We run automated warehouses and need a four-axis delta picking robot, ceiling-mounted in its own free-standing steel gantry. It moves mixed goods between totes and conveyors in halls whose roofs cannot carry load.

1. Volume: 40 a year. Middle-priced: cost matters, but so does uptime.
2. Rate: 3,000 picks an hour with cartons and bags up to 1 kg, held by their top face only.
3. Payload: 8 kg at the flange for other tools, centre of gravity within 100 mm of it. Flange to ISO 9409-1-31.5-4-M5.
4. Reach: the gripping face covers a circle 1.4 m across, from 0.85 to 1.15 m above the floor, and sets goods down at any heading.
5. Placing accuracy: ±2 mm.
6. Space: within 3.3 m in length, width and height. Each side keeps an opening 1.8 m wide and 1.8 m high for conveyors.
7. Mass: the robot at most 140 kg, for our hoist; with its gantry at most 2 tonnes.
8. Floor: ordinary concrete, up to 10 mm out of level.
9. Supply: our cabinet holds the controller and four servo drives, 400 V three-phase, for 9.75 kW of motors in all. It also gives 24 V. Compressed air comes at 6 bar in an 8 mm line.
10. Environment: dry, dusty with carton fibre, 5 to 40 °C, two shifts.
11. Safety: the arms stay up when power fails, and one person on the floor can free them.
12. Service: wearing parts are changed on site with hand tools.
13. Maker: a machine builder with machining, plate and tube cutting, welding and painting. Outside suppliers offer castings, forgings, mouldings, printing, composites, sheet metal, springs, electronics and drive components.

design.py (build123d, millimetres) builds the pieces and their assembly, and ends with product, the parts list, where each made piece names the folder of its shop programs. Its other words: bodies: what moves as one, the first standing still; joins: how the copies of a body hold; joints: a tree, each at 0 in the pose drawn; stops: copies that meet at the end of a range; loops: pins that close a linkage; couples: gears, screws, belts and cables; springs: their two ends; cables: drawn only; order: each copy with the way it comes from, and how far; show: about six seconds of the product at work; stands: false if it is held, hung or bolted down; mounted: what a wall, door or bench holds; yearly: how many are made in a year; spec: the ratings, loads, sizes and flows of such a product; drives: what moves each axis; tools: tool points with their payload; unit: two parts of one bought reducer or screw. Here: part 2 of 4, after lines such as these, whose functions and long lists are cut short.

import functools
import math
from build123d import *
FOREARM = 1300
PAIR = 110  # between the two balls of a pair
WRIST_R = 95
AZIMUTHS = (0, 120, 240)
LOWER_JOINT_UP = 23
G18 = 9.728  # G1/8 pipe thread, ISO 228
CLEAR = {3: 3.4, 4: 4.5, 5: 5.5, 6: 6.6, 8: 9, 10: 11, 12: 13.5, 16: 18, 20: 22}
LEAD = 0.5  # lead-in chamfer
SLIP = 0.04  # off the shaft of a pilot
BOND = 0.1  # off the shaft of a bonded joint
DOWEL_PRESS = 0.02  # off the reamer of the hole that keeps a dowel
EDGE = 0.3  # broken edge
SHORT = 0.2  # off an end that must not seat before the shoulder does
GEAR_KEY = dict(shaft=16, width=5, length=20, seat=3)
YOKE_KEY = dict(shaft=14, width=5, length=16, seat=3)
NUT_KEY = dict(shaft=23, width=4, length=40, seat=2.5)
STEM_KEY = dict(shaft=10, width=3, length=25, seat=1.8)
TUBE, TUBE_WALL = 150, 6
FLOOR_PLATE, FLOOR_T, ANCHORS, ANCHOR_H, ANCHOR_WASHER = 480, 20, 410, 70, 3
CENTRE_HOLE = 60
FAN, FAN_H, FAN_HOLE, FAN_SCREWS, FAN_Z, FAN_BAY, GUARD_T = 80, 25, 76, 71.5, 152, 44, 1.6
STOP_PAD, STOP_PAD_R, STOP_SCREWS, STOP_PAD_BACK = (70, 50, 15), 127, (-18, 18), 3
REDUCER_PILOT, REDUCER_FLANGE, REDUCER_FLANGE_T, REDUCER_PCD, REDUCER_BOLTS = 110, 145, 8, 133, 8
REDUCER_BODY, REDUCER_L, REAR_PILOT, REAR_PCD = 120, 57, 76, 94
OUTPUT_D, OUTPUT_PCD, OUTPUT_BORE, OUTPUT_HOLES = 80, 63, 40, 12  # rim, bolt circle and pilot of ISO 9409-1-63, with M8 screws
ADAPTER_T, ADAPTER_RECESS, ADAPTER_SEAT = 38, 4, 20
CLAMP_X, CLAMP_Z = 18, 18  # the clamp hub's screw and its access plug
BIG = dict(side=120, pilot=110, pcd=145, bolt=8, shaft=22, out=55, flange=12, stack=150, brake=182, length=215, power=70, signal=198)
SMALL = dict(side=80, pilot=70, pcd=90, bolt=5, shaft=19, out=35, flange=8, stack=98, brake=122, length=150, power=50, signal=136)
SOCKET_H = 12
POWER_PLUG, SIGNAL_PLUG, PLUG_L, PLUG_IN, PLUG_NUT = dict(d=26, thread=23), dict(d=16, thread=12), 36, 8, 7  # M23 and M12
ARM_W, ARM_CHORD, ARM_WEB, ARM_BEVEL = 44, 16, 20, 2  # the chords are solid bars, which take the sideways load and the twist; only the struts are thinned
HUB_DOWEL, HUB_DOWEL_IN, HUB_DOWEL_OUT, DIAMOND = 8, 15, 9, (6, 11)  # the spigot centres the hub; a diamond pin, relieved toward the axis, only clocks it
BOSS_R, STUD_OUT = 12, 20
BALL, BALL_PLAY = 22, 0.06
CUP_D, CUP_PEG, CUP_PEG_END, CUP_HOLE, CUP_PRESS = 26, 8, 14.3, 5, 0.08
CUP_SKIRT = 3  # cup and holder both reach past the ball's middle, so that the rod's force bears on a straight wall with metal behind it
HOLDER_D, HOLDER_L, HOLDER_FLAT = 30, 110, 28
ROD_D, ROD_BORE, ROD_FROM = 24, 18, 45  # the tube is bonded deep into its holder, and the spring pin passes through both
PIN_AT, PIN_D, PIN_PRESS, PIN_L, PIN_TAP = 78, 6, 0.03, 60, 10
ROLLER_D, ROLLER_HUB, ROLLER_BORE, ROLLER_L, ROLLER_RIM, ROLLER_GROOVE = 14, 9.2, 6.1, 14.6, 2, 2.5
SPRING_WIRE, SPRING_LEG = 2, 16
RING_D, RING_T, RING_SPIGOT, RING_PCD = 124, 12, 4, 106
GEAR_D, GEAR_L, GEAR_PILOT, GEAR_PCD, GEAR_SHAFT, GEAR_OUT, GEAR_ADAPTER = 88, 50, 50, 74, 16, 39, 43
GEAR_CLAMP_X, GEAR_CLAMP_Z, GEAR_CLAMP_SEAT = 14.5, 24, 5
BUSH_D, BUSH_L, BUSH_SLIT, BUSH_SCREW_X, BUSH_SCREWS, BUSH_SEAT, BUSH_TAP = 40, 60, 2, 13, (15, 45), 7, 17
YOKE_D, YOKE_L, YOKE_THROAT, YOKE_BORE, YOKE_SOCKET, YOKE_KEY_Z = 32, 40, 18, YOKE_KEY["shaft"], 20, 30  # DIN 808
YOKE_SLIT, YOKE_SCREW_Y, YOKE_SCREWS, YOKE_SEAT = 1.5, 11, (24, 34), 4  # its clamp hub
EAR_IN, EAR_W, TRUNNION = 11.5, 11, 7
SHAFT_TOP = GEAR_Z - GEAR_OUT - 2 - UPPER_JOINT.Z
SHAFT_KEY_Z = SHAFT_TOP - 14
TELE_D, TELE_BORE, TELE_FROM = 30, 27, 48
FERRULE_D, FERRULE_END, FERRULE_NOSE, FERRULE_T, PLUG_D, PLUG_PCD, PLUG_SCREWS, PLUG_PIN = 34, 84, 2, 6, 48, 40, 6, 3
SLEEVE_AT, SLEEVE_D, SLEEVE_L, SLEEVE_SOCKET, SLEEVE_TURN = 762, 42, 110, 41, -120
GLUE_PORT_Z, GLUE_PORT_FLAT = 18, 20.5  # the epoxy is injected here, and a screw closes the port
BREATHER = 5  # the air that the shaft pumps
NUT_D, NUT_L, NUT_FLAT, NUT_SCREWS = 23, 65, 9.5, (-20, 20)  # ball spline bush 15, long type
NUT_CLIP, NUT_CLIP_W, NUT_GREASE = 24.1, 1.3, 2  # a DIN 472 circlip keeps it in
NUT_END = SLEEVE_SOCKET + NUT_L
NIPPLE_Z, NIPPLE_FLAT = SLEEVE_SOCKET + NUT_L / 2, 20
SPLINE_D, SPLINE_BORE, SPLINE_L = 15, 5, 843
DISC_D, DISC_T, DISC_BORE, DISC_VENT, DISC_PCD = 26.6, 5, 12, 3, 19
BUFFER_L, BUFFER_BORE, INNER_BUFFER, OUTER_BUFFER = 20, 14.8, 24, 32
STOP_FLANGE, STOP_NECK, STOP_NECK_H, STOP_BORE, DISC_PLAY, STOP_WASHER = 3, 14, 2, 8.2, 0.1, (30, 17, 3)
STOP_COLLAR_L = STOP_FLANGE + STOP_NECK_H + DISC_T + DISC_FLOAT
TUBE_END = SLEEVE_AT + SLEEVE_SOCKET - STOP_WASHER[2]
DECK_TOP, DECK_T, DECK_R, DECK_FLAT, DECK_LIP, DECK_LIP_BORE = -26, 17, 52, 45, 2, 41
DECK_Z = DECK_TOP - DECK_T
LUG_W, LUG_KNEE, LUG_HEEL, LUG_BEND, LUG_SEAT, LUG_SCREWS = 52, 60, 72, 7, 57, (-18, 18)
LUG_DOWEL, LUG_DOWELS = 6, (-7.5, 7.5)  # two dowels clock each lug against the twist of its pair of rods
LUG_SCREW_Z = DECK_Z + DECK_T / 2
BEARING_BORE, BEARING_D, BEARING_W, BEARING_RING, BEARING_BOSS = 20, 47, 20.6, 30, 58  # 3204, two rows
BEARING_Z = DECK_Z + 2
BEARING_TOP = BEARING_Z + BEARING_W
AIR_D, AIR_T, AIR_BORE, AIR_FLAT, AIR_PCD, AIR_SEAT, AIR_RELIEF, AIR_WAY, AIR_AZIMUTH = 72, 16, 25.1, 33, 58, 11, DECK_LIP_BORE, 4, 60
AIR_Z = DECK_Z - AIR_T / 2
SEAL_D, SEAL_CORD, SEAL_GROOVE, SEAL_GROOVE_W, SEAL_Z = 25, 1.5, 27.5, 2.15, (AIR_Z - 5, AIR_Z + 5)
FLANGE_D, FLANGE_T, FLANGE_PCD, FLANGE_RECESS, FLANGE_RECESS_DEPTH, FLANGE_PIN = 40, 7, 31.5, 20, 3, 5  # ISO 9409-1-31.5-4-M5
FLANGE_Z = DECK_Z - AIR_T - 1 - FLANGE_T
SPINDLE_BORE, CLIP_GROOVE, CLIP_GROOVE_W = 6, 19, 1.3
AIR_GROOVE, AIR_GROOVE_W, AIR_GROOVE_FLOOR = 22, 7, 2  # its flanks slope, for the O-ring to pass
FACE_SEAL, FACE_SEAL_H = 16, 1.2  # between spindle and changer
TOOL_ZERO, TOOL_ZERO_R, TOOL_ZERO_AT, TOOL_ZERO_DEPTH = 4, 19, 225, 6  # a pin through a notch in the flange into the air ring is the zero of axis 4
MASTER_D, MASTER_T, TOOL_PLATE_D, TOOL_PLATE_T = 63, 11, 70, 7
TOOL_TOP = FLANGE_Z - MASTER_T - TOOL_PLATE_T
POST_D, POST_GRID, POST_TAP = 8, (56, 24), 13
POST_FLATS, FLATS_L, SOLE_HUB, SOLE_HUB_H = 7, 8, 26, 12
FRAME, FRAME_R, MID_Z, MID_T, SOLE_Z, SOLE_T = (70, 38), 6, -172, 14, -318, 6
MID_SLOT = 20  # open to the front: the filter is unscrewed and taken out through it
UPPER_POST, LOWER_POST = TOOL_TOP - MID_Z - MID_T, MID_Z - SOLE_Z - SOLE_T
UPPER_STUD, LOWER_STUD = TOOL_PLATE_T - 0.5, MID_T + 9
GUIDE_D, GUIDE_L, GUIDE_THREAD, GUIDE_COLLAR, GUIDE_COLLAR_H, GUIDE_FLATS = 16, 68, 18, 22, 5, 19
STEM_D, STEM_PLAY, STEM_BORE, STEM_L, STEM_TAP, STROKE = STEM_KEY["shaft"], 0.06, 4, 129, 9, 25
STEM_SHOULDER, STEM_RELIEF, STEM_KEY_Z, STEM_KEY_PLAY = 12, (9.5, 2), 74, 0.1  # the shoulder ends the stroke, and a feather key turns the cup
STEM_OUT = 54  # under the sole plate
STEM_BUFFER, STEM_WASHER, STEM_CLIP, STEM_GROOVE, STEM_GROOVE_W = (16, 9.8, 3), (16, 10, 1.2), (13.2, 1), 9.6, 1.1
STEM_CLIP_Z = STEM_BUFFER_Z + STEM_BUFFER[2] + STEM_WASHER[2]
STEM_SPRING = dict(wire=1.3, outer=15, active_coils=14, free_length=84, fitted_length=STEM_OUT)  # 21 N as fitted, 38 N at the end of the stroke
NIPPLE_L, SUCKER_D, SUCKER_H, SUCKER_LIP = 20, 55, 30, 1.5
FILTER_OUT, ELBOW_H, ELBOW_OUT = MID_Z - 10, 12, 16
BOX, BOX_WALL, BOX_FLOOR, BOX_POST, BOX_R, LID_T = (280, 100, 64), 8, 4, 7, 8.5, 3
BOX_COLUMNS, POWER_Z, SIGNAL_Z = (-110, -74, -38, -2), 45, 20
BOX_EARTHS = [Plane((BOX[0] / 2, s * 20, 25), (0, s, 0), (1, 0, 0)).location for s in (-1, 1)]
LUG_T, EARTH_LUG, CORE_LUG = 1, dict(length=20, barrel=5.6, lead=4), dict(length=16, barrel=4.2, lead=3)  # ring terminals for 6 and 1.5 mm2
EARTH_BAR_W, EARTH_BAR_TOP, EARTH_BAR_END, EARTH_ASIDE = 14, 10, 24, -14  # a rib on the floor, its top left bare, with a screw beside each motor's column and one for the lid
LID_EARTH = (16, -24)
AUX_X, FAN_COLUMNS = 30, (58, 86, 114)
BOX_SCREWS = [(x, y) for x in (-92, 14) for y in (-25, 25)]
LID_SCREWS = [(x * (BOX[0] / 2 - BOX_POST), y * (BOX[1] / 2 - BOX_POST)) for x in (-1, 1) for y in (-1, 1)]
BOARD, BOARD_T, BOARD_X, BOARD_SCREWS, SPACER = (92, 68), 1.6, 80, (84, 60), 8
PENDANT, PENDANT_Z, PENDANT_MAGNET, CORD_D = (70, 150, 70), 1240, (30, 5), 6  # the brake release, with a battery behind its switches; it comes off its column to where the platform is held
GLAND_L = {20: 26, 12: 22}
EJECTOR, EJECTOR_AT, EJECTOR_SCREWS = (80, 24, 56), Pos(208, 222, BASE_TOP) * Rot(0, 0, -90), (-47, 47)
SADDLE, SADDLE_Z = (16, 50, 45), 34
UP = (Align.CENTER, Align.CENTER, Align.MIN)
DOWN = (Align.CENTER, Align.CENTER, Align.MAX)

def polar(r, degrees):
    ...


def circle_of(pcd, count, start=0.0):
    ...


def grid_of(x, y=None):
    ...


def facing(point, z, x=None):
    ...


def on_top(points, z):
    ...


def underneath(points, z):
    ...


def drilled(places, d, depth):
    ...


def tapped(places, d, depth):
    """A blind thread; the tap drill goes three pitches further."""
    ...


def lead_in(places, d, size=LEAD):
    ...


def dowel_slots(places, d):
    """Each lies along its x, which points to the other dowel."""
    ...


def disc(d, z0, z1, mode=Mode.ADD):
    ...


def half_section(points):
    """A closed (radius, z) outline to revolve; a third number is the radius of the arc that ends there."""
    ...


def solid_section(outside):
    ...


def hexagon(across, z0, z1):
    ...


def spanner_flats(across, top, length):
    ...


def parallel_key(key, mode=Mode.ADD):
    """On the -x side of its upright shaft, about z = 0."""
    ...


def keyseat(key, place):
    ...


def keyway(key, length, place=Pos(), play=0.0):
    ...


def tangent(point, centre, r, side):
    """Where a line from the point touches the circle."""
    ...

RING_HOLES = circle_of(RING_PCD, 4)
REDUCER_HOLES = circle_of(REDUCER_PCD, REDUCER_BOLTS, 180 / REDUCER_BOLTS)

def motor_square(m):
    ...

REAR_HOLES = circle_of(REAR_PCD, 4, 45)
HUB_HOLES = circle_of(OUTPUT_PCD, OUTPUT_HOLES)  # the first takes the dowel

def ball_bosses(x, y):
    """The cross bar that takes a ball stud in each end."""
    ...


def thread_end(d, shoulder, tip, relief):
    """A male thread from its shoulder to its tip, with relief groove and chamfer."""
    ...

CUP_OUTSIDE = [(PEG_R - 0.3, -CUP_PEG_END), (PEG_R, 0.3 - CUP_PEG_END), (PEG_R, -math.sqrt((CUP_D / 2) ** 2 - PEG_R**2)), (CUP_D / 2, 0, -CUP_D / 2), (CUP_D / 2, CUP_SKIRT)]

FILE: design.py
CUP_INSIDE = [(BALL / 2 + EDGE, CUP_SKIRT), (BALL / 2, CUP_SKIRT - EDGE), (BALL / 2, 0), (CUP_HOLE / 2, -math.sqrt((BALL / 2) ** 2 - (CUP_HOLE / 2) ** 2), BALL / 2)]


def make_ball_cup():
    with BuildPart() as cup:
        revolve(half_section([*CUP_OUTSIDE, *CUP_INSIDE, (CUP_HOLE / 2, -CUP_PEG_END)]), Axis.Z)
    return cup.part


HOLDER_OUTSIDE = [(0, -HOLDER_D / 2), (HOLDER_D / 2, 0, -HOLDER_D / 2), (HOLDER_D / 2, HOLDER_L - 1), (HOLDER_D / 2 - 1, HOLDER_L)]


def holder_scoop():
    """What is milled off beside the cup, so that the rod can swing sideways: (x, z)."""
    with BuildSketch() as scoop:
        with Locations((CUP_SKIRT, 0)):
            Polygon((0, -HOLDER_D), (HOLDER_D, -HOLDER_D), (HOLDER_D, HOLDER_FLAT + HOLDER_D), (0, HOLDER_FLAT), align=None)
    return scoop.sketch


def make_cup_holder():
    mouth = [facing((CUP_SKIRT, 0, 0), (1, 0, 0))]
    with BuildPart() as holder:
        revolve(half_section([*HOLDER_OUTSIDE, (0, HOLDER_L)]), Axis.Z)
        disc(ROD_D + BOND, ROD_FROM, HOLDER_L, Mode.SUBTRACT)
        lead_in([Pos(0, 0, HOLDER_L)], ROD_D + BOND)
        extrude(Plane.XZ * holder_scoop(), HOLDER_D, both=True, mode=Mode.SUBTRACT)
        drilled(mouth, CUP_D, CUP_SKIRT)
        Sphere(CUP_D / 2, rotation=(0, 90, 0), mode=Mode.SUBTRACT)
        drilled(mouth, CUP_PEG, HOLDER_D)
        drilled([facing((0, HOLDER_D / 2, PIN_AT), (0, 1, 0))], PIN_D, HOLDER_D)
    return holder.part


PIN_R = (PIN_D + PIN_PRESS) / 2
PIN_OUTSIDE = [(PIN_R - 0.3, -PIN_L / 2), (PIN_R, 0.3 - PIN_L / 2), (PIN_R, PIN_L / 2 - 0.3), (PIN_R - 0.3, PIN_L / 2)]


def make_spring_pin():
    with BuildPart() as pin:
        revolve(solid_section(PIN_OUTSIDE), Axis.Z)
        tapped(on_top([(0, 0)], PIN_L / 2) + underneath([(0, 0)], -PIN_L / 2), 4, PIN_TAP)
    return pin.part


def make_spring_roller():
    with BuildPart() as roller:
        disc(ROLLER_HUB, 0, ROLLER_L)
        for top in (ROLLER_L, ROLLER_L - ROLLER_RIM - ROLLER_GROOVE):
            disc(ROLLER_D, top - ROLLER_RIM, top)
        disc(ROLLER_BORE, 0, ROLLER_L, Mode.SUBTRACT)
    return roller.part


def make_pair_spring():
    r = (ROLLER_HUB + SPRING_WIRE) / 2
    with BuildPart() as spring:
        disc(2 * r + SPRING_WIRE + 0.1, SPRING_LEG, PAIR - SPRING_LEG)
        disc(2 * r - SPRING_WIRE - 0.1, SPRING_LEG, PAIR - SPRING_LEG, Mode.SUBTRACT)
        for z, s in ((0, 1), (PAIR, -1)):
            with BuildLine(Plane.XZ) as hook:
                Line((r, z + s * (SPRING_LEG + 1)), (r, z))
                ThreePointArc((r, z), (0, z - s * r), (-r, z))
            with BuildSketch(Plane.XY.offset(z + s * (SPRING_LEG + 1))), Locations((r, 0)):
                Circle(SPRING_WIRE / 2)
            sweep(path=hook.wire())
    return spring.part


def plain_tube(d, bore, length):
    with BuildPart() as tube:
        disc(d, 0, length)
        disc(bore, 0, length, Mode.SUBTRACT)
    return tube.part


def make_rod_tube():
    with BuildPart() as tube:
        add(plain_tube(ROD_D, ROD_BORE, FOREARM - 2 * ROD_FROM))
        drilled([facing((0, ROD_D / 2, z - ROD_FROM), (0, 1, 0)) for z in (PIN_AT, FOREARM - PIN_AT)], PIN_D + BOND, ROD_D)
    return tube.part


# ================================================================ axis 4
GEAR_HOLES = circle_of(GEAR_PCD, 4, 45)
RING_SEAT, RING_PILOT = 6.5, (CENTRE_HOLE - 0.15) / 2
RING_OUTSIDE = [(RING_PILOT - LEAD, -RING_SPIGOT), (RING_PILOT, LEAD - RING_SPIGOT), (RING_PILOT, 0), (RING_D / 2, 0), (RING_D / 2, RING_T - 1), (RING_D / 2 - 1, RING_T)]


def make_adapter_ring():
    with BuildPart() as ring:
        revolve(solid_section(RING_OUTSIDE), Axis.Z)
        disc(GEAR_PILOT, -RING_SPIGOT, RING_T, Mode.SUBTRACT)
        lead_in([Pos(0, 0, RING_T)], GEAR_PILOT)
        drilled(on_top(RING_HOLES + GEAR_HOLES, RING_T), CLEAR[6], RING_T)
        drilled(underneath(GEAR_HOLES, 0), 11, RING_SEAT)
    return ring.part


BUSH_OUTSIDE = [(BUSH_D / 2 - 1, 0), (BUSH_D / 2, 1), (BUSH_D / 2, BUSH_L - 1), (BUSH_D / 2 - 1, BUSH_L)]


def make_clamp_bush():
    across = lambda y: [facing((BUSH_SCREW_X, y, z), (0, 1, 0)) for z in BUSH_SCREWS]
    with BuildPart() as bush:
        revolve(solid_section(BUSH_OUTSIDE), Axis.Z)
        disc(GEAR_SHAFT, 0, BUSH_L, Mode.SUBTRACT)
        lead_in([Pos(0, 0, BUSH_L), Rot(180, 0, 0)], GEAR_SHAFT)
        keyway(GEAR_KEY, BUSH_L)
        Box(BUSH_D, BUSH_SLIT, BUSH_L, align=(Align.MIN, Align.CENTER, Align.MIN), mode=Mode.SUBTRACT)
        drilled(across(BUSH_D / 2), 9, BUSH_D / 2 - BUSH_SEAT)
        drilled(across(BUSH_SEAT), CLEAR[5], BUSH_SEAT)
        drilled(across(0), 5, BUSH_D / 2)
    return bush.part


STUB_R, STUB_Z = (YOKE_BORE - SLIP / 2) / 2, YOKE_L - YOKE_SOCKET
STUB = [(STUB_R - LEAD, STUB_Z + 0.5), (STUB_R, STUB_Z + 0.5 + LEAD), (STUB_R, YOKE_L)]  # the end that goes into a yoke, z from the joint's centre
YOKE_KEY_AT = Pos(0, 0, YOKE_KEY_Z) * Rot(0, 0, -90)
SHAFT_R = (GEAR_SHAFT - SLIP / 2) / 2
SHAFT_OUTSIDE = [*STUB, (SHAFT_R, YOKE_L), (SHAFT_R, SHAFT_TOP - LEAD), (SHAFT_R - LEAD, SHAFT_TOP)]


def make_drive_shaft():
    with BuildPart() as shaft:
        revolve(solid_section(SHAFT_OUTSIDE), Axis.Z)
        keyseat(YOKE_KEY, Pos(0, 0, YOKE_KEY_Z))
        keyseat(GEAR_KEY, Pos(0, 0, SHAFT_KEY_Z))
    return shaft.part


def make_key(key):
    with BuildPart() as body:
        parallel_key(key)
    return body.part


PLUG_FLOOR, FERRULE_SEAT, NOSE_R = TELE_FROM - FERRULE_NOSE, TELE_FROM + FERRULE_T, (FERRULE_D - SLIP) / 2
PLUG_HOLES, PLUG_DOWEL = circle_of(PLUG_PCD, PLUG_SCREWS), polar(PLUG_PCD / 2, 180 / PLUG_SCREWS)
PLUG_OUTSIDE = [*STUB, (PLUG_D / 2 - LEAD, YOKE_L), (PLUG_D / 2, YOKE_L + LEAD), (PLUG_D / 2, TELE_FROM)]
FERRULE_OUTSIDE = [(NOSE_R - LEAD, PLUG_FLOOR + SHORT), (NOSE_R, PLUG_FLOOR + SHORT + LEAD), (NOSE_R, TELE_FROM), (PLUG_D / 2, TELE_FROM), (PLUG_D / 2, FERRULE_SEAT),
                   (FERRULE_D / 2, FERRULE_SEAT), (FERRULE_D / 2, FERRULE_END - LEAD), (FERRULE_D / 2 - LEAD, FERRULE_END)]


def make_tube_plug():
    with BuildPart() as plug:
        revolve(solid_section(PLUG_OUTSIDE), Axis.Z)
        disc(FERRULE_D, PLUG_FLOOR, TELE_FROM, Mode.SUBTRACT)
        disc(BREATHER, STUB_Z, TELE_FROM, Mode.SUBTRACT)
        drilled(on_top(PLUG_HOLES, TELE_FROM), 3, TELE_FROM - YOKE_L)
        drilled(on_top([PLUG_DOWEL], TELE_FROM), PLUG_PIN - DOWEL_PRESS, TELE_FROM - YOKE_L)
        keyseat(YOKE_KEY, YOKE_KEY_AT)
    return plug.part


def make_tube_ferrule():
    with BuildPart() as ferrule:
        revolve(solid_section(FERRULE_OUTSIDE), Axis.Z)
        disc(TELE_BORE, PLUG_FLOOR, TELE_FROM, Mode.SUBTRACT)
        disc(TELE_D + BOND, TELE_FROM, FERRULE_END, Mode.SUBTRACT)
        lead_in([Pos(0, 0, FERRULE_END)], TELE_D + BOND)
        drilled(on_top(PLUG_HOLES, FERRULE_SEAT), CLEAR[3], FERRULE_T)
        drilled(on_top([PLUG_DOWEL], FERRULE_SEAT), PLUG_PIN, FERRULE_T)
    return ferrule.part


def make_outer_tube():
    return plain_tube(TELE_D, TELE_BORE, TUBE_END - TELE_FROM)


SLEEVE_OUTSIDE = [(SLEEVE_D / 2 - 3, 0), (SLEEVE_D / 2, 6), (SLEEVE_D / 2, SLEEVE_L - 1), (SLEEVE_D / 2 - 1, SLEEVE_L)]
SLEEVE_SCREWS = [NIPPLE_Z + z for z in NUT_SCREWS]


def make_spline_sleeve():
    side = lambda zs, s=1: [facing((s * SLEEVE_D / 2, 0, z), (s, 0, 0)) for z in zs]
    with BuildPart() as sleeve:
        revolve(solid_section(SLEEVE_OUTSIDE), Axis.Z)
        disc(NUT_D, 0, SLEEVE_L, Mode.SUBTRACT)
        disc(TELE_D + BOND, 0, SLEEVE_SOCKET, Mode.SUBTRACT)
        lead_in([Pos(0, 0, SLEEVE_L)], NUT_D)
        lead_in([Rot(180, 0, 0)], TELE_D + BOND)
        disc(NUT_CLIP, NUT_END, NUT_END + NUT_CLIP_W, Mode.SUBTRACT)
        keyway(NUT_KEY, SLEEVE_L)
        drilled(side(SLEEVE_SCREWS), 5, SLEEVE_D / 2)
        drilled(side([NIPPLE_Z]), 6, SLEEVE_D / 2)
        drilled(side([NIPPLE_Z]), 12, SLEEVE_D / 2 - NIPPLE_FLAT)
        drilled(side([GLUE_PORT_Z], -1), 4, SLEEVE_D / 2)
        drilled(side([GLUE_PORT_Z], -1), 8, SLEEVE_D / 2 - GLUE_PORT_FLAT)
    return sleeve.part


DISC_OUTSIDE = [(DISC_D / 2 - 1, 0), (DISC_D / 2, 1), (DISC_D / 2, DISC_T)]


def make_guide_disc():
    with BuildPart() as guide:
        revolve(solid_section(DISC_OUTSIDE), Axis.Z)
        disc(DISC_BORE, 0, DISC_T, Mode.SUBTRACT)
        drilled(on_top(circle_of(DISC_PCD, 3), DISC_T), DISC_VENT, DISC_T)
    return guide.part


STOP_HUB_R, STOP_STEP = (DISC_BORE - DISC_PLAY) / 2, STOP_FLANGE + STOP_NECK_H
STOP_OUTSIDE = [(INNER_BUFFER / 2, 0), (INNER_BUFFER / 2, STOP_FLANGE), (STOP_NECK / 2, STOP_FLANGE), (STOP_NECK / 2, STOP_STEP), (STOP_HUB_R, STOP_STEP), (STOP_HUB_R, STOP_COLLAR_L)]


def make_stop_collar():
    with BuildPart() as collar:  # takes the buffer's force and the screw's, so that the guide disc only guides
        revolve(solid_section(STOP_OUTSIDE), Axis.Z)
        disc(STOP_BORE, 0, STOP_COLLAR_L, Mode.SUBTRACT)
    return collar.part


# ================================================================ platform
AIR_HOLES = circle_of(AIR_PCD, 3)
DECK_TAPS, DECK_DOWEL = {4: 11, 6: 15}, 8


def deck_outline():
    with BuildSketch() as outline:
        Circle(DECK_R)
        RegularPolygon(DECK_FLAT, 3, major_radius=False, rotation=60, mode=Mode.INTERSECT)
    return outline.sketch


def make_platform():
    flats = lambda ys: [Rot(0, 0, a) * facing((DECK_FLAT, y, LUG_SCREW_Z), (1, 0, 0)) for a in AZIMUTHS for y in ys]
    with BuildPart() as deck:
        extrude(Pos(0, 0, DECK_Z) * deck_outline(), DECK_T)
        disc(BEARING_BOSS, DECK_TOP, BEARING_TOP + DECK_LIP)
        disc(DECK_LIP_BORE, DECK_Z, BEARING_TOP + DECK_LIP, Mode.SUBTRACT)
        disc(BEARING_D, DECK_Z, BEARING_TOP, Mode.SUBTRACT)
        lead_in(underneath([(0, 0)], DECK_Z), BEARING_D, 0.3)
        tapped(underneath(AIR_HOLES, DECK_Z), 4, DECK_TAPS[4])
        tapped(flats(LUG_SCREWS), 6, DECK_TAPS[6])
        drilled(flats(LUG_DOWELS), LUG_DOWEL - DOWEL_PRESS, DECK_DOWEL + 2)
    return deck.part


def lug_outline():
    ball, heel, knee = (WRIST_R, 0), (LUG_HEEL, DECK_Z), (LUG_KNEE, DECK_TOP)
    with BuildSketch() as outline:
        Polygon((DECK_FLAT, DECK_Z), heel, tangent(heel, ball, BOSS_R, 1), ball, tangent(knee, ball, BOSS_R, -1), knee, (DECK_FLAT, DECK_TOP), align=None)
        with Locations(ball):
            Circle(BOSS_R)
        fillet(outline.vertices().filter_by(lambda v: LUG_KNEE - 1 < v.X < LUG_HEEL + 1), LUG_BEND)
    return outline.sketch


LUG_SLOT = facing((DECK_FLAT, LUG_SCREW_Z, LUG_DOWELS[1]), (-1, 0, 0), (0, 0, -1))


def make_platform_lug():
    through = lambda x, zs, s: [facing((x, LUG_SCREW_Z, z), (s, 0, 0)) for z in zs]
    with BuildPart() as lug:
        extrude(lug_outline(), LUG_W / 2, both=True)
        ball_bosses(WRIST_R, 0)
        drilled(through(DECK_FLAT, LUG_SCREWS, -1), CLEAR[6], WRIST_R - DECK_FLAT)
        drilled(through(LUG_SEAT, LUG_SCREWS, -1), 11, WRIST_R - LUG_SEAT)
        drilled(through(DECK_FLAT, LUG_DOWELS[:1], -1), LUG_DOWEL, DECK_DOWEL + 1)
        extrude(dowel_slots([LUG_SLOT], LUG_DOWEL), -DECK_DOWEL - 1, mode=Mode.SUBTRACT)
    return lug.part


AIR_PILOT = (BEARING_D - SLIP) / 2
AIR_OUTSIDE = [(AIR_D / 2 - 2, DECK_Z - AIR_T), (AIR_D / 2, DECK_Z - AIR_T + 4), (AIR_D / 2, DECK_Z), (AIR_PILOT, DECK_Z), (AIR_PILOT, BEARING_Z)]
PORT_TAP, TOOL_ZERO_HOLE = 8, polar(TOOL_ZERO_R, TOOL_ZERO_AT)


def make_air_ring():
    port = [Rot(0, 0, AIR_AZIMUTH) * facing((AIR_FLAT, 0, AIR_Z), (1, 0, 0))]
    with BuildPart() as ring:
        revolve(solid_section(AIR_OUTSIDE), Axis.Z)
        disc(AIR_BORE, DECK_Z - AIR_T, BEARING_Z, Mode.SUBTRACT)
        disc(AIR_RELIEF, DECK_Z, BEARING_Z, Mode.SUBTRACT)
        lead_in(underneath([(0, 0)], DECK_Z - AIR_T), AIR_BORE)
        for z in SEAL_Z:
            disc(SEAL_GROOVE, z - SEAL_GROOVE_W / 2, z + SEAL_GROOVE_W / 2, Mode.SUBTRACT)
        drilled(on_top(AIR_HOLES, DECK_Z), CLEAR[4], AIR_T)
        drilled(on_top(AIR_HOLES, DECK_Z - AIR_SEAT), 8, AIR_T)
        drilled(underneath([TOOL_ZERO_HOLE], DECK_Z - AIR_T), TOOL_ZERO, TOOL_ZERO_DEPTH)
        with Locations(*port):
            Box(AIR_D, AIR_D, AIR_D, align=UP, mode=Mode.SUBTRACT)
        tapped(port, G18, PORT_TAP)
        drilled(port, AIR_WAY, AIR_FLAT)
    return ring.part


JOURNAL_R, CLIP_Z, SPINDLE_KEY_Z = (BEARING_BORE + 0.01) / 2, BEARING_TOP, LOWER_JOINT_UP - YOKE_KEY_Z
SPINDLE_OUTSIDE = [(FLANGE_D / 2 - LEAD, FLANGE_Z), (FLANGE_D / 2, FLANGE_Z + LEAD), (FLANGE_D / 2, FLANGE_Z + FLANGE_T), (SEAL_D / 2, FLANGE_Z + FLANGE_T),
                   (SEAL_D / 2, BEARING_Z - 0.8), (SEAL_D / 2 - 0.3, BEARING_Z), (JOURNAL_R, BEARING_Z), (JOURNAL_R, LOWER_JOINT_UP - YOKE_L - LEAD),
                   (JOURNAL_R - LEAD, LOWER_JOINT_UP - YOKE_L), *[(r, LOWER_JOINT_UP - z) for r, z in reversed(STUB)]]
AIR_CHANNEL = [(SEAL_D / 2, AIR_Z + AIR_GROOVE_W / 2), (AIR_GROOVE / 2, AIR_Z + AIR_GROOVE_FLOOR / 2), (AIR_GROOVE / 2, AIR_Z - AIR_GROOVE_FLOOR / 2), (SEAL_D / 2, AIR_Z - AIR_GROOVE_W / 2)]
FLANGE_HOLES, FLANGE_DOWEL = circle_of(FLANGE_PCD, 4), polar(FLANGE_PCD / 2, 45)


def zero_notch():
    with BuildSketch() as notch:
        with Locations(Rot(0, 0, TOOL_ZERO_AT) * Pos(TOOL_ZERO_R + TOOL_ZERO / 2, 0)):
            SlotCenterToCenter(TOOL_ZERO, TOOL_ZERO)
    return notch.sketch


def make_spindle():
    with BuildPart() as spindle:
        revolve(solid_section(SPINDLE_OUTSIDE), Axis.Z)
        disc(FLANGE_D, CLIP_Z, CLIP_Z + CLIP_GROOVE_W, Mode.SUBTRACT)
        disc(CLIP_GROOVE, CLIP_Z, CLIP_Z + CLIP_GROOVE_W)
        revolve(half_section([(SEAL_D, AIR_CHANNEL[0][1]), *AIR_CHANNEL, (SEAL_D, AIR_CHANNEL[-1][1])]), Axis.Z, mode=Mode.SUBTRACT)
        disc(FLANGE_RECESS, FLANGE_Z, FLANGE_Z + FLANGE_RECESS_DEPTH, Mode.SUBTRACT)
        disc(SPINDLE_BORE, FLANGE_Z, AIR_Z + 3, Mode.SUBTRACT)
        drilled([facing((SEAL_D / 2, 0, AIR_Z), (1, 0, 0))], 3.5, SEAL_D)
        drilled(underneath(FLANGE_HOLES, FLANGE_Z), 5, FLANGE_T)
        drilled(underneath([FLANGE_DOWEL], FLANGE_Z), FLANGE_PIN - DOWEL_PRESS, FLANGE_T)
        extrude(Pos(0, 0, FLANGE_Z) * zero_notch(), FLANGE_T, mode=Mode.SUBTRACT)
        keyseat(YOKE_KEY, Pos(0, 0, SPINDLE_KEY_Z) * Rot(0, 0, 180))
    return spindle.part


# ================================================================ suction tool
POSTS = grid_of(*POST_GRID)


def post_outside(length, stud):
    return [(POST_D / 2 - 0.3, 0), (POST_D / 2, 0.3), (POST_D / 2, length), *thread_end(5, length, length + stud, 1.6)]


def post(length, stud):
    with BuildPart() as rod:
        revolve(solid_section(post_outside(length, stud)), Axis.Z)
        tapped([Rot(180, 0, 0)], 5, POST_TAP)
        spanner_flats(POST_FLATS, length, FLATS_L)
    return rod.part


def make_upper_post():
    return post(UPPER_POST, UPPER_STUD)


def make_lower_post():
    return post(LOWER_POST, LOWER_STUD)

def frame_plate(thickness):
    with BuildSketch() as outline:
        RectangleRounded(*FRAME, FRAME_R)
    extrude(outline.sketch, thickness)
    drilled(on_top(POSTS, thickness), CLEAR[5], thickness)


def filter_slot():
    with BuildSketch() as slot:
        with Locations((0, -FRAME[1] / 4)):
            SlotCenterToCenter(FRAME[1] / 2, MID_SLOT, rotation=90)
    return slot.sketch


def make_mid_plate():
    with BuildPart() as plate:
        frame_plate(MID_T)
        extrude(filter_slot(), MID_T, mode=Mode.SUBTRACT)
    return plate.part


def make_sole_plate():
    with BuildPart() as plate:
        frame_plate(SOLE_T)
        disc(SOLE_HUB, SOLE_T, SOLE_HUB_H)
        disc(GUIDE_THREAD, 0, SOLE_HUB_H, Mode.SUBTRACT)
    return plate.part


GUIDE_NECK = SOLE_HUB_H + GUIDE_COLLAR_H
GUIDE_OUTSIDE = [*reversed(thread_end(GUIDE_THREAD, SOLE_HUB_H, 0, 2)), (GUIDE_COLLAR / 2, SOLE_HUB_H), (GUIDE_COLLAR / 2, GUIDE_NECK),
                 (GUIDE_D / 2, GUIDE_NECK), (GUIDE_D / 2, GUIDE_L - LEAD), (GUIDE_D / 2 - LEAD, GUIDE_L)]


def make_stem_guide():
    with BuildPart() as guide:
        revolve(solid_section(GUIDE_OUTSIDE), Axis.Z)
        disc(STEM_D, 0, GUIDE_L, Mode.SUBTRACT)
        keyway(STEM_KEY, GUIDE_L, play=STEM_KEY_PLAY)
        spanner_flats(GUIDE_FLATS, GUIDE_NECK, GUIDE_COLLAR_H)
    return guide.part


STEM_R, STEM_STOP = (STEM_D - STEM_PLAY) / 2, STEM_OUT - STROKE
STEM_OUTSIDE = [(STEM_SHOULDER / 2 - EDGE, 0), (STEM_SHOULDER / 2, EDGE), (STEM_SHOULDER / 2, STEM_STOP), (STEM_RELIEF[0] / 2, STEM_STOP), (STEM_RELIEF[0] / 2, STEM_STOP + STEM_RELIEF[1]),
                (STEM_R, STEM_STOP + STEM_RELIEF[1]), (STEM_R, STEM_L - EDGE), (STEM_R - EDGE, STEM_L)]


def make_cup_stem():
    with BuildPart() as stem:
        revolve(solid_section(STEM_OUTSIDE), Axis.Z)
        disc(STEM_SHOULDER, STEM_CLIP_Z, STEM_CLIP_Z + STEM_GROOVE_W, Mode.SUBTRACT)
        disc(STEM_GROOVE, STEM_CLIP_Z, STEM_CLIP_Z + STEM_GROOVE_W)
        disc(STEM_BORE, 0, STEM_L, Mode.SUBTRACT)
        tapped([Pos(0, 0, STEM_L), Rot(180, 0, 0)], 6, STEM_TAP)
        keyseat(STEM_KEY, Pos(0, 0, STEM_KEY_Z))
    return stem.part


def make_stem_spring():
    return plain_tube(STEM_SPRING["outer"], STEM_SPRING["outer"] - 2 * STEM_SPRING["wire"], STEM_SPRING["fitted_length"])


# ================================================================ connector box
BOARD_HOLES = [(BOARD_X + x, y) for x, y in grid_of(*BOARD_SCREWS)]
POWER_PORTS = [(x, POWER_Z) for x in BOX_COLUMNS]
SIGNAL_PORTS = [(x, SIGNAL_Z) for x in (*BOX_COLUMNS, AUX_X)]
GLAND_PORTS = SIGNAL_PORTS + [(x, POWER_Z) for x in FAN_COLUMNS]
SOCKET_PORTS = SIGNAL_PORTS + [(AUX_X, POWER_Z)]  # the last takes the pendant
BAR_HOLES = [(x, 0) for x in (*[column + EARTH_ASIDE for column in BOX_COLUMNS], LID_EARTH[0])]
LID_TAP = 10


def box_ports(points, side):
    return [facing((x, side * BOX[1] / 2, z), (0, side, 0)) for x, z in points]


def box_room():
    with BuildSketch() as room:
        Rectangle(BOX[0] - 2 * BOX_WALL, BOX[1] - 2 * BOX_WALL)
        fillet(room.vertices(), BOX_R + 4)
    return room.sketch


def box_floor():
    """The room's floor, round the earth bar."""
    with BuildSketch() as floor:
        add(box_room())
        with Locations((EARTH_BAR_END - BOX[0] / 2, 0)):
            SlotOverall(BOX[0], EARTH_BAR_W, mode=Mode.SUBTRACT)
        fillet(floor.vertices().group_by(Axis.X)[0].filter_by(lambda v: abs(v.Y) < EARTH_BAR_W), BOX_R + 4)
    return floor.sketch


def make_connector_box():
    with BuildPart() as box:
        with BuildSketch():
            RectangleRounded(*BOX[:2], BOX_POST)
        extrude(amount=BOX[2])
        extrude(Pos(0, 0, EARTH_BAR_TOP) * box_room(), BOX[2], mode=Mode.SUBTRACT)
        extrude(Pos(0, 0, BOX_FLOOR) * box_floor(), BOX[2], mode=Mode.SUBTRACT)
        drilled(on_top(BAR_HOLES, EARTH_BAR_TOP), 5, EARTH_BAR_TOP)
        drilled(on_top(BOX_SCREWS, BOX_FLOOR), CLEAR[5], BOX_FLOOR)
        drilled(on_top(BOARD_HOLES, BOX_FLOOR), 3, BOX_FLOOR)
        tapped(on_top(LID_SCREWS, BOX[2]), 4, LID_TAP)
        drilled(BOX_EARTHS, 5, BOX_WALL)
        for side, ports in ((-1, GLAND_PORTS), (1, SOCKET_PORTS)):
            drilled(box_ports(POWER_PORTS, side), 20, BOX_WALL)
            drilled(box_ports(ports, side), 12, BOX_WALL)
    return box.part


def make_box_lid():
    with BuildPart() as lid:
        with BuildSketch():
            RectangleRounded(*BOX[:2], BOX_POST)
        extrude(amount=LID_T)
        drilled(on_top(LID_SCREWS, LID_T), CLEAR[4], LID_T)
        drilled(on_top([LID_EARTH], LID_T), CLEAR[5], LID_T)
    return lid.part


def make_brake_board():
    with BuildPart() as board:
        with BuildSketch():
            Rectangle(*BOARD)
        extrude(amount=BOARD_T)
        drilled(on_top(grid_of(*BOARD_SCREWS), BOARD_T), 3.2, BOARD_T)
    return board.part


# ================================================================ bought units, their insides
def make_reducer_housing():
    p, f, b = (REDUCER_PILOT - SLIP) / 2, REDUCER_FLANGE / 2, REDUCER_BODY / 2
    with BuildPart() as housing:
        revolve(half_section([(49, -23), (p - 1, -23), (p, -22), (p, 0), (f, 0), (f, REDUCER_FLANGE_T), (b, REDUCER_FLANGE_T), (b, REDUCER_L), ((REAR_PILOT - SLIP) / 2, REDUCER_L),
                              ((REAR_PILOT - SLIP) / 2, REDUCER_L + 3), (24, REDUCER_L + 3), (24, 54), (27.5, 54), (27.5, 41), (24, 41), (24, 36), (46, 36), (46, 15), (50, 15), (50, -14), (49, -14)]), Axis.Z)
        drilled(on_top(REDUCER_HOLES, REDUCER_FLANGE_T), CLEAR[6], REDUCER_FLANGE_T)
        drilled(on_top(REAR_HOLES, REDUCER_L), 6, 14)
    return housing.part


def make_reducer_output():
    r = OUTPUT_D / 2
    with BuildPart() as carrier:  # output flange and planet carrier
        revolve(half_section([(0, 8), (OUTPUT_BORE / 2, 8), (OUTPUT_BORE / 2, 0), (r - 1, 0), (r, 1), (r, 26), (r + 3, 26), (r + 3, 33), (r, 33), (r, 63), (9, 63), (9, 36), (0, 36)]), Axis.Z)
        drilled(underneath(HUB_HOLES[1:], 0), 8, 17)
        drilled(underneath(HUB_HOLES[:1], 0), HUB_DOWEL, HUB_DOWEL_OUT + 1)
        with Locations(*on_top(circle_of(56, 4, 45), 46)):
            Cylinder(17, 13, align=UP, mode=Mode.SUBTRACT)
            Cylinder(6, 13, align=UP)
    return carrier.part


def make_planet_wheel():
    return plain_tube(33, 12, 13)


def make_output_bearing():
    return plain_tube(100, OUTPUT_D + 0.06, 11)


def make_output_seal():
    return plain_tube(99, OUTPUT_D - 1.4, 7)  # as moulded, before it is pressed in


def make_input_bearing():
    return plain_tube(55, 35.06, 13)


def make_reducer_input():
    with BuildPart() as hub:  # sun pinion and slit clamp hub; z from the reducer's rear face
        revolve(solid_section([(8, -48), (8, -21), (20, -21), (20, -16), (17.5, -16), (17.5, -3), (20, -3), (20, 8), (27, 8), (27, 28)]), Axis.Z)
        disc(BIG["shaft"], ADAPTER_T - BIG["out"] - 1, 28, Mode.SUBTRACT)
        with Locations((0, 0, 8)):
            Box(30, 2, 20, align=(Align.MIN, Align.CENTER, Align.MIN), mode=Mode.SUBTRACT)
        for y, d, depth in ((27, 11, 19), (8, CLEAR[6], 8), (0, 6, 22)):
            drilled([facing((CLAMP_X, y, CLAMP_Z), (0, 1, 0))], d, depth)
    return hub.part


def receptacle(kind, mouth, body, length):
    """The keyed half of a connector, with the thread for its plug's coupling nut."""
    bore = kind["thread"] - 4
    with Locations(mouth):
        Cylinder(kind["thread"] / 2, PLUG_IN, align=DOWN)
        with Locations((0, 0, -PLUG_IN)):
            Cylinder(body / 2, length - PLUG_IN, align=DOWN)
        Cylinder(bore / 2, PLUG_IN, align=DOWN, mode=Mode.SUBTRACT)
        with Locations((bore / 2, 0, 0)):
            Box(2, kind.get("key", 1.5), PLUG_IN, align=DOWN)


def motor_frame(m):
    k, half = m["side"] / 120, m["side"] / 2
    with BuildPart() as frame:
        extrude(motor_square(m), m["flange"])
        with BuildSketch():
            Rectangle(m["side"], m["side"])
            Rectangle(m["pcd"] - 2.2 * m["bolt"], m["pcd"] - 2.2 * m["bolt"], rotation=45, mode=Mode.INTERSECT)
        extrude(amount=m["brake"])
        disc(m["pilot"] - SLIP, -3, 0)
        receptacle(POWER_PLUG, facing((0, half + SOCKET_H, m["power"]), (0, 1, 0)), POWER_PLUG["d"] + 4, SOCKET_H)
        for d, z0, z1 in ((m["shaft"] + 6, -3, m["brake"]), (52 * k, 4, 4 + 15 * k), (106 * k, 6 + 15 * k, m["stack"] - 2 - 15 * k), (52 * k, m["stack"] - 15 * k, m["stack"]), (100 * k, m["stack"] + 2, m["brake"])):
            disc(d, z0, z1, Mode.SUBTRACT)
        drilled(on_top(circle_of(m["pcd"], 4, 45), m["flange"]), CLEAR[m["bolt"]], m["flange"])
    return frame.part


def motor_stator(m):
    k = m["side"] / 120
    z0, z1 = 8 + 15 * k, m["stack"] - 4 - 15 * k
    with BuildPart() as stator:  # the stack, with a winding head at each end
        revolve(half_section([(31 * k, z0 + 12 * k), (36 * k, z0 + 12 * k), (36 * k, z0), (49 * k, z0), (49 * k, z0 + 12 * k), (53 * k, z0 + 12 * k),
                              (53 * k, z1 - 12 * k), (49 * k, z1 - 12 * k), (49 * k, z1), (36 * k, z1), (36 * k, z1 - 12 * k), (31 * k, z1 - 12 * k)]), Axis.Z)
    return stator.part


def motor_rotor(m):
    k, r = m["side"] / 120, m["shaft"] / 2
    z0, z1 = 4 + 15 * k, m["stack"] - 15 * k
    with BuildPart() as rotor:
        revolve(solid_section([(r - LEAD, -m["out"]), (r, LEAD - m["out"]), (r, z0), (r + 2, z0), (r + 2, z0 + 4 + 12 * k), (30.3 * k, z0 + 4 + 12 * k), (30.3 * k, z1 - 4 - 12 * k),
                               (r + 2, z1 - 4 - 12 * k), (r + 2, z1), (r, z1), (r, m["brake"] - 1), (5, m["brake"] - 1), (4, m["length"] - 12)]), Axis.Z)
    return rotor.part


def motor_bearing(m):
    return plain_tube(52 * m["side"] / 120, m["shaft"] + 0.06, 15 * m["side"] / 120)


def motor_brake(m):
    k, length = m["side"] / 120, m["brake"] - m["stack"] - 2
    with BuildPart() as brake:  # coil body, friction disc and counter plate
        for d, z0, z1 in ((100, 0, 0.65), (80, 0.65, 0.8), (96, 0.8, 1)):
            disc(d * k, z0 * length, z1 * length)
        disc(m["shaft"] + 0.4, 0, length, Mode.SUBTRACT)
    return brake.part


def motor_encoder(m):
    return plain_tube(56 if m is BIG else 44, 10.2, m["length"] - m["brake"] - 8)


def motor_cap(m):
    k, length = m["side"] / 120, m["length"] - m["brake"]
    socket = facing((0, 52 * k + SOCKET_H, m["signal"] - m["brake"]), (0, 1, 0))
    with BuildPart() as cap:
        disc(108 * k, 0, length)
        fillet(cap.edges().sort_by(Axis.Z)[-1], 4)
        receptacle(SIGNAL_PLUG, socket, SIGNAL_PLUG["d"] + 2, SOCKET_H + 2)
        disc(100 * k - 2, 0, length - 3, Mode.SUBTRACT)
    return cap.part


def plug_body(d, thread):
    r, shell = thread / 2, d / 2 - 1.5
    with BuildPart() as body:
        revolve(solid_section([(r - 2.05, -PLUG_IN), (r - 2.05, 0), (r - 0.6, 0), (r - 0.6, 2), (r - 1.5, 2), (r - 1.5, PLUG_IN), (shell, PLUG_IN), (shell, PLUG_L - 8), (d / 2 - 4, PLUG_L)]), Axis.Z)
        with Locations((r - 2, 0, 0)):
            Box(2.2, 1.6, PLUG_IN, align=DOWN, mode=Mode.SUBTRACT)
    return body.part


def plug_nut(d, thread):
    r, top = thread / 2, PLUG_IN - 0.1
    with BuildPart() as ring:
        revolve(half_section([(r, -PLUG_NUT), (d / 2, -PLUG_NUT), (d / 2, top), (r - 1.45, top), (r - 1.45, 2), (r, 2)]), Axis.Z)
    return ring.part


def make_gear_housing():
    p = (GEAR_PILOT - SLIP) / 2
    with BuildPart() as housing:
        revolve(half_section([(10.03, -3), (p, -3), (p, 0), (GEAR_D / 2, 0), (GEAR_D / 2, GEAR_L), (34, GEAR_L), (34, 24), (10.03, 24)]), Axis.Z)
        drilled(underneath(GEAR_HOLES, 0), 6, 14)
    return housing.part


def make_gear_output():
    with BuildPart() as shaft:
        revolve(half_section([(0, -GEAR_OUT), (SHAFT_R - LEAD, -GEAR_OUT), (SHAFT_R, LEAD - GEAR_OUT), (SHAFT_R, -6), (12, -6), (12, -3.05), (10, -3.05), (10, 24.05), (32, 24.05), (32, 48), (7, 48), (7, 30), (0, 30)]), Axis.Z)
        add(Pos(0, 0, 14 - GEAR_OUT) * parallel_key(GEAR_KEY, Mode.PRIVATE))
    return shaft.part


def across_hub(y):
    return facing((GEAR_CLAMP_X, y, GEAR_CLAMP_Z), (0, 1, 0))


def make_gear_adapter():
    with BuildPart() as adapter:
        with BuildSketch():
            RectangleRounded(GEAR_D + 2, GEAR_D + 2, 10)
        extrude(amount=GEAR_ADAPTER)
        for d, z0, z1 in ((30.06, 0, 10), (44, 10, GEAR_ADAPTER), (SMALL["pilot"], GEAR_ADAPTER - 4, GEAR_ADAPTER)):
            disc(d, z0, z1, Mode.SUBTRACT)
        drilled(on_top(circle_of(SMALL["pcd"], 4, 45), GEAR_ADAPTER), 5, 14)
        drilled([across_hub(GEAR_D / 2 + 1)], 10, GEAR_D / 2)
    return adapter.part


def make_gear_input():
    with BuildPart() as hub:  # sun pinion and clamp hub
        revolve(solid_section([(6, -18), (6, -1.5), (17, -1.5), (17, -0.05), (15, -0.05), (15, 10.05), (20, 10.05), (20, 34)]), Axis.Z)
        disc(SMALL["shaft"], GEAR_ADAPTER - SMALL["out"] - 1, 34, Mode.SUBTRACT)
        with Locations((0, 0, 14)):
            Box(22, 1.5, 20, align=(Align.MIN, Align.CENTER, Align.MIN), mode=Mode.SUBTRACT)
        for y, d, depth in ((20, 7.6, 20 - GEAR_CLAMP_SEAT), (GEAR_CLAMP_SEAT, CLEAR[4], GEAR_CLAMP_SEAT), (0, 4, 20)):
            drilled([across_hub(y)], d, depth)
    return hub.part


def across_yoke(x):
    return [facing((-x, -YOKE_SCREW_Y, z), (-1, 0, 0)) for z in YOKE_SCREWS]


def make_yoke():
    with BuildPart() as yoke:
        with BuildSketch(Plane.YZ):
            Circle(EAR_W / 2)
            Polygon((-EAR_W / 2, 0), (EAR_W / 2, 0), (EAR_W / 2, YOKE_THROAT + 1), (-EAR_W / 2, YOKE_THROAT + 1), align=None)
        extrude(amount=YOKE_D / 2, both=True)
        Box(2 * EAR_IN, YOKE_D, 2 * YOKE_THROAT, mode=Mode.SUBTRACT)
        disc(YOKE_D, YOKE_THROAT, YOKE_L)
        Cylinder(YOKE_D / 2, 2 * YOKE_L, mode=Mode.INTERSECT)
        disc(YOKE_BORE, YOKE_THROAT, YOKE_L, Mode.SUBTRACT)
        Cylinder(TRUNNION / 2, YOKE_D, rotation=(0, 90, 0), mode=Mode.SUBTRACT)
        keyway(YOKE_KEY, YOKE_L, Rot(0, 0, -90))
        Box(YOKE_SLIT, YOKE_D, YOKE_L, align=(Align.CENTER, Align.MAX, Align.MIN), mode=Mode.SUBTRACT)
        for x, d, depth in ((YOKE_D / 2, 9, YOKE_D / 2 - YOKE_SEAT), (YOKE_SEAT, CLEAR[5], YOKE_SEAT), (0, 5, YOKE_D / 2)):
            drilled(across_yoke(x), d, depth)
    return yoke.part


def make_cross():
    with BuildPart() as cross:
        Sphere(8.5)
        for turn in ((0, 90, 0), (90, 0, 0)):
            Cylinder(TRUNNION / 2 + 1, 2 * EAR_IN - 0.1, rotation=turn)
            Cylinder(TRUNNION / 2 - 0.02, YOKE_D - 1, rotation=turn)
    return cross.part


def make_spline_shaft():
    journal = SPLINE_L - YOKE_SOCKET
    with BuildPart() as shaft:
        with BuildSketch():
            Circle(SPLINE_D / 2)
            with PolarLocations(SPLINE_D / 2, 3):
                Circle(1.5, mode=Mode.SUBTRACT)
        extrude(amount=journal)
        disc(2 * STUB_R, journal, SPLINE_L - 0.5)
        disc(SPLINE_BORE, 0, SPLINE_L, Mode.SUBTRACT)
        disc(8, 0, 16, Mode.SUBTRACT)
        keyseat(YOKE_KEY, Pos(0, 0, SPLINE_L + STUB_Z) * Rot(180, 0, 0) * YOKE_KEY_AT)
    return shaft.part


def make_spline_bush():
    with BuildPart() as bush:
        with BuildSketch():
            Circle(NUT_D / 2)
            Circle(SPLINE_D / 2 + 0.03, mode=Mode.SUBTRACT)
            with PolarLocations(SPLINE_D / 2, 3):  # the rows of balls
                Circle(1.47)
        extrude(amount=NUT_L)
        drilled([facing((NUT_D / 2, 0, NUT_L / 2 + z), (1, 0, 0)) for z in NUT_SCREWS], 5.1, NUT_D / 2 - NUT_FLAT)
        drilled([facing((NUT_D / 2, 0, NUT_L / 2), (1, 0, 0))], NUT_GREASE, NUT_D / 2)
        keyseat(NUT_KEY, Pos(0, 0, NUT_L / 2))
    return bush.part


def make_changer_master():
    with BuildPart() as master:
        disc(MASTER_D, -MASTER_T, 0)
        disc(FLANGE_RECESS - SLIP, 0, FLANGE_RECESS_DEPTH - FACE_SEAL_H)
        disc(FACE_SEAL, 0, FLANGE_RECESS_DEPTH - 0.2)
        disc(SPINDLE_BORE, -MASTER_T, FLANGE_RECESS_DEPTH, Mode.SUBTRACT)
        disc(16, -MASTER_T, -3, Mode.SUBTRACT)
        drilled(on_top(FLANGE_HOLES, 0), CLEAR[5], MASTER_T)
        drilled(underneath(FLANGE_HOLES, -MASTER_T), 9.5, MASTER_T - 5.5)
        drilled(on_top([FLANGE_DOWEL], 0), FLANGE_PIN, 6)
        drilled(underneath([(0, 26)], -MASTER_T), 4, 5)
    return master.part


def make_changer_plate():
    with BuildPart() as plate:
        disc(TOOL_PLATE_D, 0, TOOL_PLATE_T)
        disc(16 - SLIP, TOOL_PLATE_T, TOOL_PLATE_T + MASTER_T - 3)
        with Locations((0, 26, TOOL_PLATE_T)):
            Cylinder(2, 4, align=UP)
        disc(SPINDLE_BORE, 0, TOOL_PLATE_T + MASTER_T, Mode.SUBTRACT)
        disc(G18, 0, 8, Mode.SUBTRACT)
        drilled(on_top(POSTS, TOOL_PLATE_T), 5, TOOL_PLATE_T)
    return plate.part


def make_vacuum_filter():
    end = FILTER_OUT - TOOL_TOP
    with BuildPart() as bowl:
        revolve(half_section([(2, 6), (G18 / 2, 6), (G18 / 2, 0), (8, 0), (8, -6), (12, -8), (12, -62), (7, -68), (7, end + 4), (5, end + 4), (5, end), (2, end)]), Axis.Z)
    return bowl.part


def make_air_fitting():
    with BuildPart() as fitting:
        disc(G18, -6, 0)
        hexagon(13, 0, 8)
        disc(13, 8, 28)
        with Locations(facing((14, 0, 12), (1, 0, 0))):
            Cylinder(4, 14, align=DOWN)
            Cylinder(LINE_D / 2, 14, align=DOWN, mode=Mode.SUBTRACT)
        disc(5, -6, 28, Mode.SUBTRACT)
        disc(HOSE_D, 16, 28, Mode.SUBTRACT)
    return fitting.part


def make_stem_elbow():
    with BuildPart() as elbow:
        disc(6, -6, 0)
        hexagon(12, 0, 5)
        disc(10, 5, ELBOW_H + 5)
        with Locations(facing((-ELBOW_OUT, 0, ELBOW_H), (-1, 0, 0))):
            Cylinder(4.5, ELBOW_OUT, align=DOWN)
            Cylinder(2, ELBOW_OUT, align=DOWN, mode=Mode.SUBTRACT)
        disc(3.5, -6, ELBOW_H + 1, Mode.SUBTRACT)
    return elbow.part


def make_cup_nipple():
    with BuildPart() as nipple:
        disc(6, 0, 7)
        hexagon(14, -NIPPLE_L / 2, 0)
        disc(12, -NIPPLE_L, -NIPPLE_L / 2)
        revolve(solid_section([(4, -NIPPLE_L - 8), (5.3, -NIPPLE_L - 6.2), (4.5, -NIPPLE_L - 6.2), (4.5, -NIPPLE_L)]), Axis.Z)
        disc(3.5, -NIPPLE_L - 8, 7, Mode.SUBTRACT)
    return nipple.part


def make_suction_cup():
    r, h = SUCKER_D / 2, SUCKER_H
    with BuildPart() as cup:
        revolve(half_section([(4.4, 0), (9, 0), (r - 7, -6), (r - 5, -11, 8), (r - 9, -16), (r - 3, -20), (r - 7, -24), (r, -h), (r - SUCKER_LIP, -h),
                              (r - 9, -24), (r - 5.5, -20), (r - 11, -16), (r - 7, -11), (r - 9, -7), (4.4, -6)]), Axis.Z)
    return cup.part


def make_stop_pad():
    with BuildPart() as pad:
        Box(*STOP_PAD, align=DOWN)
        chamfer(pad.edges().group_by(Axis.Z)[0], 2)
        drilled(on_top([(x, 0) for x in STOP_SCREWS], 0), CLEAR[5], STOP_PAD_BACK)
        drilled(on_top([(x, 0) for x in STOP_SCREWS], -STOP_PAD_BACK), 10, STOP_PAD[2])
    return pad.part


def make_ejector():
    with BuildPart() as ejector:
        Box(*EJECTOR, align=UP)
        fillet(ejector.edges().filter_by(Axis.Y).group_by(Axis.Z)[-1], 5)
        Box(EJECTOR[0] + 28, EJECTOR[1], 4, align=UP)
        drilled(on_top([(x, 0) for x in EJECTOR_SCREWS], 4), CLEAR[4], 4)
        # vacuum, vacuum switch, compressed air, 24 V
        for point, along, d in (((EJECTOR[0] / 2, 0, 40), (1, 0, 0), 8), ((EJECTOR[0] / 2, 0, 22), (1, 0, 0), 4), ((-EJECTOR[0] / 2, 0, 40), (-1, 0, 0), 8), ((-25, -EJECTOR[1] / 2, 20), (0, -1, 0), 5)):
            with Locations(facing(point, along)):
                Cylinder(d / 2 + 2, 3, align=UP)
            drilled([facing(point, along) * Pos(0, 0, 3)], d, 10)
    return ejector.part


def cable_clamp(ways):
    with BuildPart() as clamp:
        Box(*SADDLE, align=UP)
        fillet(clamp.edges().filter_by(Axis.X).group_by(Axis.Z)[-1], 4)
        for d, y in ways.items():
            drilled([facing((SADDLE[0] / 2, y, SADDLE_Z), (1, 0, 0))], d, SADDLE[0])
        disc(CLEAR[5], 0, SADDLE[2], Mode.SUBTRACT)
    return clamp.part


def grommet(hole, cable):
    with BuildPart() as body:
        revolve(half_section([(cable / 2, -12), (hole / 2 - 0.8, -12), (hole / 2 + 0.2, -10), (hole / 2 + 0.2, 0), (hole / 2 + 3, 0), (hole / 2 + 2, 2), (cable / 2, 2)]), Axis.Z)
    return body.part


def ring_terminal(length, barrel, lead):
    with BuildPart() as lug:
        with BuildSketch():
            Circle(5)
            Rectangle(length / 2 + 2, barrel - 1, align=(Align.MIN, Align.CENTER))
            Circle(5.3 / 2, mode=Mode.SUBTRACT)
        extrude(amount=LUG_T)
        with Locations(facing((length, 0, barrel / 2 + 0.2), (1, 0, 0))):
            Cylinder(barrel / 2, length / 2, align=DOWN)
            Cylinder(lead / 2, length / 2 - 3, align=DOWN, mode=Mode.SUBTRACT)
    return lug.part


def gland(d, cable):
    with BuildPart() as body:
        disc(d, -8, 0)
        hexagon(d + 3 + (d > 12), 0, 3.5)
        revolve(solid_section([(d / 2, 3.5), (d / 2, 5.5), (d / 2 + 2.4, 5.5), (d / 2 + 2.4, GLAND_L[d] - 5), (d / 2, GLAND_L[d])]), Axis.Z)
        disc(cable, -8, GLAND_L[d], Mode.SUBTRACT)
    return body.part


SOCKET_OUT, PENDANT_GLAND = 20, facing((-20, -PENDANT[1] / 2 - 20, PENDANT[2] / 2), (0, -1, 0))


def panel_socket(d, kind):
    with BuildPart() as socket:
        disc(d, -12, 0)
        hexagon(d + 4, 0, 4)
        receptacle(kind, Pos(0, 0, SOCKET_OUT), kind["thread"], SOCKET_OUT - 4)
    return socket.part


def make_pendant():
    depth = PENDANT[2]
    with BuildPart() as pendant:
        Box(*PENDANT, align=UP)
        fillet(pendant.edges().filter_by(Axis.Z), 10)
        with Locations((0, 35, depth)):  # key selector
            Cylinder(14, 5, align=UP)
            Box(3, 20, 18, align=UP)
        with Locations((0, -25, depth)):  # button, inside its guard ring
            Cylinder(17, 10, align=UP)
            Cylinder(14, 10, align=UP, mode=Mode.SUBTRACT)
            Cylinder(11, 7, align=UP)
        with Locations(PENDANT_GLAND):
            Cylinder(7, 20, align=DOWN)
        drilled([PENDANT_GLAND], CORD_D, 20)
        disc(PENDANT_MAGNET[0] + BOND, 0, PENDANT_MAGNET[1], Mode.SUBTRACT)
    return pendant.part


def make_pendant_magnet():
    with BuildPart() as magnet:
        disc(PENDANT_MAGNET[0], 0, PENDANT_MAGNET[1])
    return magnet.part


def make_fan():
    with BuildPart() as fan:
        with BuildSketch():
            RectangleRounded(FAN, FAN, 4)
            Circle(FAN_HOLE / 2, mode=Mode.SUBTRACT)
        extrude(amount=FAN_H)
        disc(34, 0, FAN_H - 2)
        with PolarLocations(0, 2, 0, 180):
            Box(FAN_HOLE + 2, 3, 3, align=UP)
        with Locations((0, 0, FAN_H / 2)), PolarLocations(25, 7):
            Box(22, 18, 1.2, rotation=(50, 0, 0))
        drilled(on_top(grid_of(FAN_SCREWS), FAN_H), CLEAR[4], FAN_H)
    return fan.part


def make_fan_guard():
    with BuildPart() as guard:
        with BuildSketch():
            for r in range(FAN_HOLE // 2, 4, -6):
                Circle(r)
                Circle(r - GUARD_T, mode=Mode.SUBTRACT)
            with PolarLocations(0, 2, 45, 180):
                Rectangle(FAN_SCREWS * math.sqrt(2), GUARD_T)
            with Locations(*grid_of(FAN_SCREWS)):
                Circle(4)
                Circle(CLEAR[4] / 2, mode=Mode.SUBTRACT)
        extrude(amount=GUARD_T)
    return guard.part


def make_board_spacer():
    with BuildPart() as spacer:
        hexagon(5.5, 0, SPACER)
        disc(3, -BOX_FLOOR, 0)
        disc(3, SPACER - 6, SPACER, Mode.SUBTRACT)
    return spacer.part


def make_grease_nipple():
    with BuildPart() as nipple:
        disc(6, -5, 0)
        hexagon(7, 0, 3)
        revolve(solid_section([(2.2, 3), (2.2, 5), (3.2, 7), (2, 9)]), Axis.Z)
    return nipple.part


def circlip(d, bore, thickness=1.2):
    with BuildPart() as clip:
        add(plain_tube(d, bore, thickness))
        Box(d, 3, thickness, align=(Align.MIN, Align.CENTER, Align.MIN), mode=Mode.SUBTRACT)
    return clip.part


def o_ring(bore):
    with BuildPart() as seal:
        Torus((bore + SEAL_CORD) / 2, SEAL_CORD / 2)
    return seal.part


HOSE_D, LINE_D, TIE_W, TIE_T = 8, 4, 4.8, 1
HOSE_AT, LINE_AT, BUNDLE = (-16.2, 2), (-13.8, -4.2), (14.5, 13.6)  # beside the rod; the tie's reach and width
TIE_SPAN, CORD_OFF = ARM_CHORD + HOSE_D + 1, (TUBE + CORD_D) / 2  # over an arm's chord and the hose; the cord from a gantry tube's middle


def make_arm_tie():
    with BuildPart() as tie:
        with BuildSketch(Plane.YZ):
            RectangleRounded(TIE_SPAN + 2 * TIE_T, ARM_W + 2 * TIE_T, TIE_T)
            Rectangle(TIE_SPAN, ARM_W, mode=Mode.SUBTRACT)
        extrude(amount=TIE_W / 2, both=True)
    return tie.part


def make_rod_tie():
    with BuildPart() as tie:
        with BuildSketch():
            for grow, mode in ((TIE_T, Mode.ADD), (0, Mode.SUBTRACT)):
                Circle(ROD_D / 2 + grow, mode=mode)
                with Locations((0, BUNDLE[0] / 2)):
                    SlotCenterToCenter(BUNDLE[0], BUNDLE[1] + 2 * grow, rotation=90, mode=mode)
        extrude(amount=TIE_W / 2, both=True)
    return tie.part


def make_gantry_tie():
    with BuildPart() as tie:
        with BuildSketch():
            for grow, mode in ((TIE_T, Mode.ADD), (0, Mode.SUBTRACT)):
                RectangleRounded(TUBE + 2 * grow, TUBE + 2 * grow, 2 * TUBE_WALL + grow, mode=mode)
                with Locations((CORD_OFF - CORD_D / 2, 0)):
                    SlotCenterToCenter(CORD_D, CORD_D + 2 * grow, mode=mode)
        extrude(amount=TIE_W / 2, both=True)
    return tie.part


def make_floor_anchor():
    with BuildPart() as anchor:  # what stands above the floor
        revolve(solid_section([(8, 0), (8, ANCHOR_H - 8), (6, ANCHOR_H - 6), (6, ANCHOR_H)]), Axis.Z)
    return anchor.part
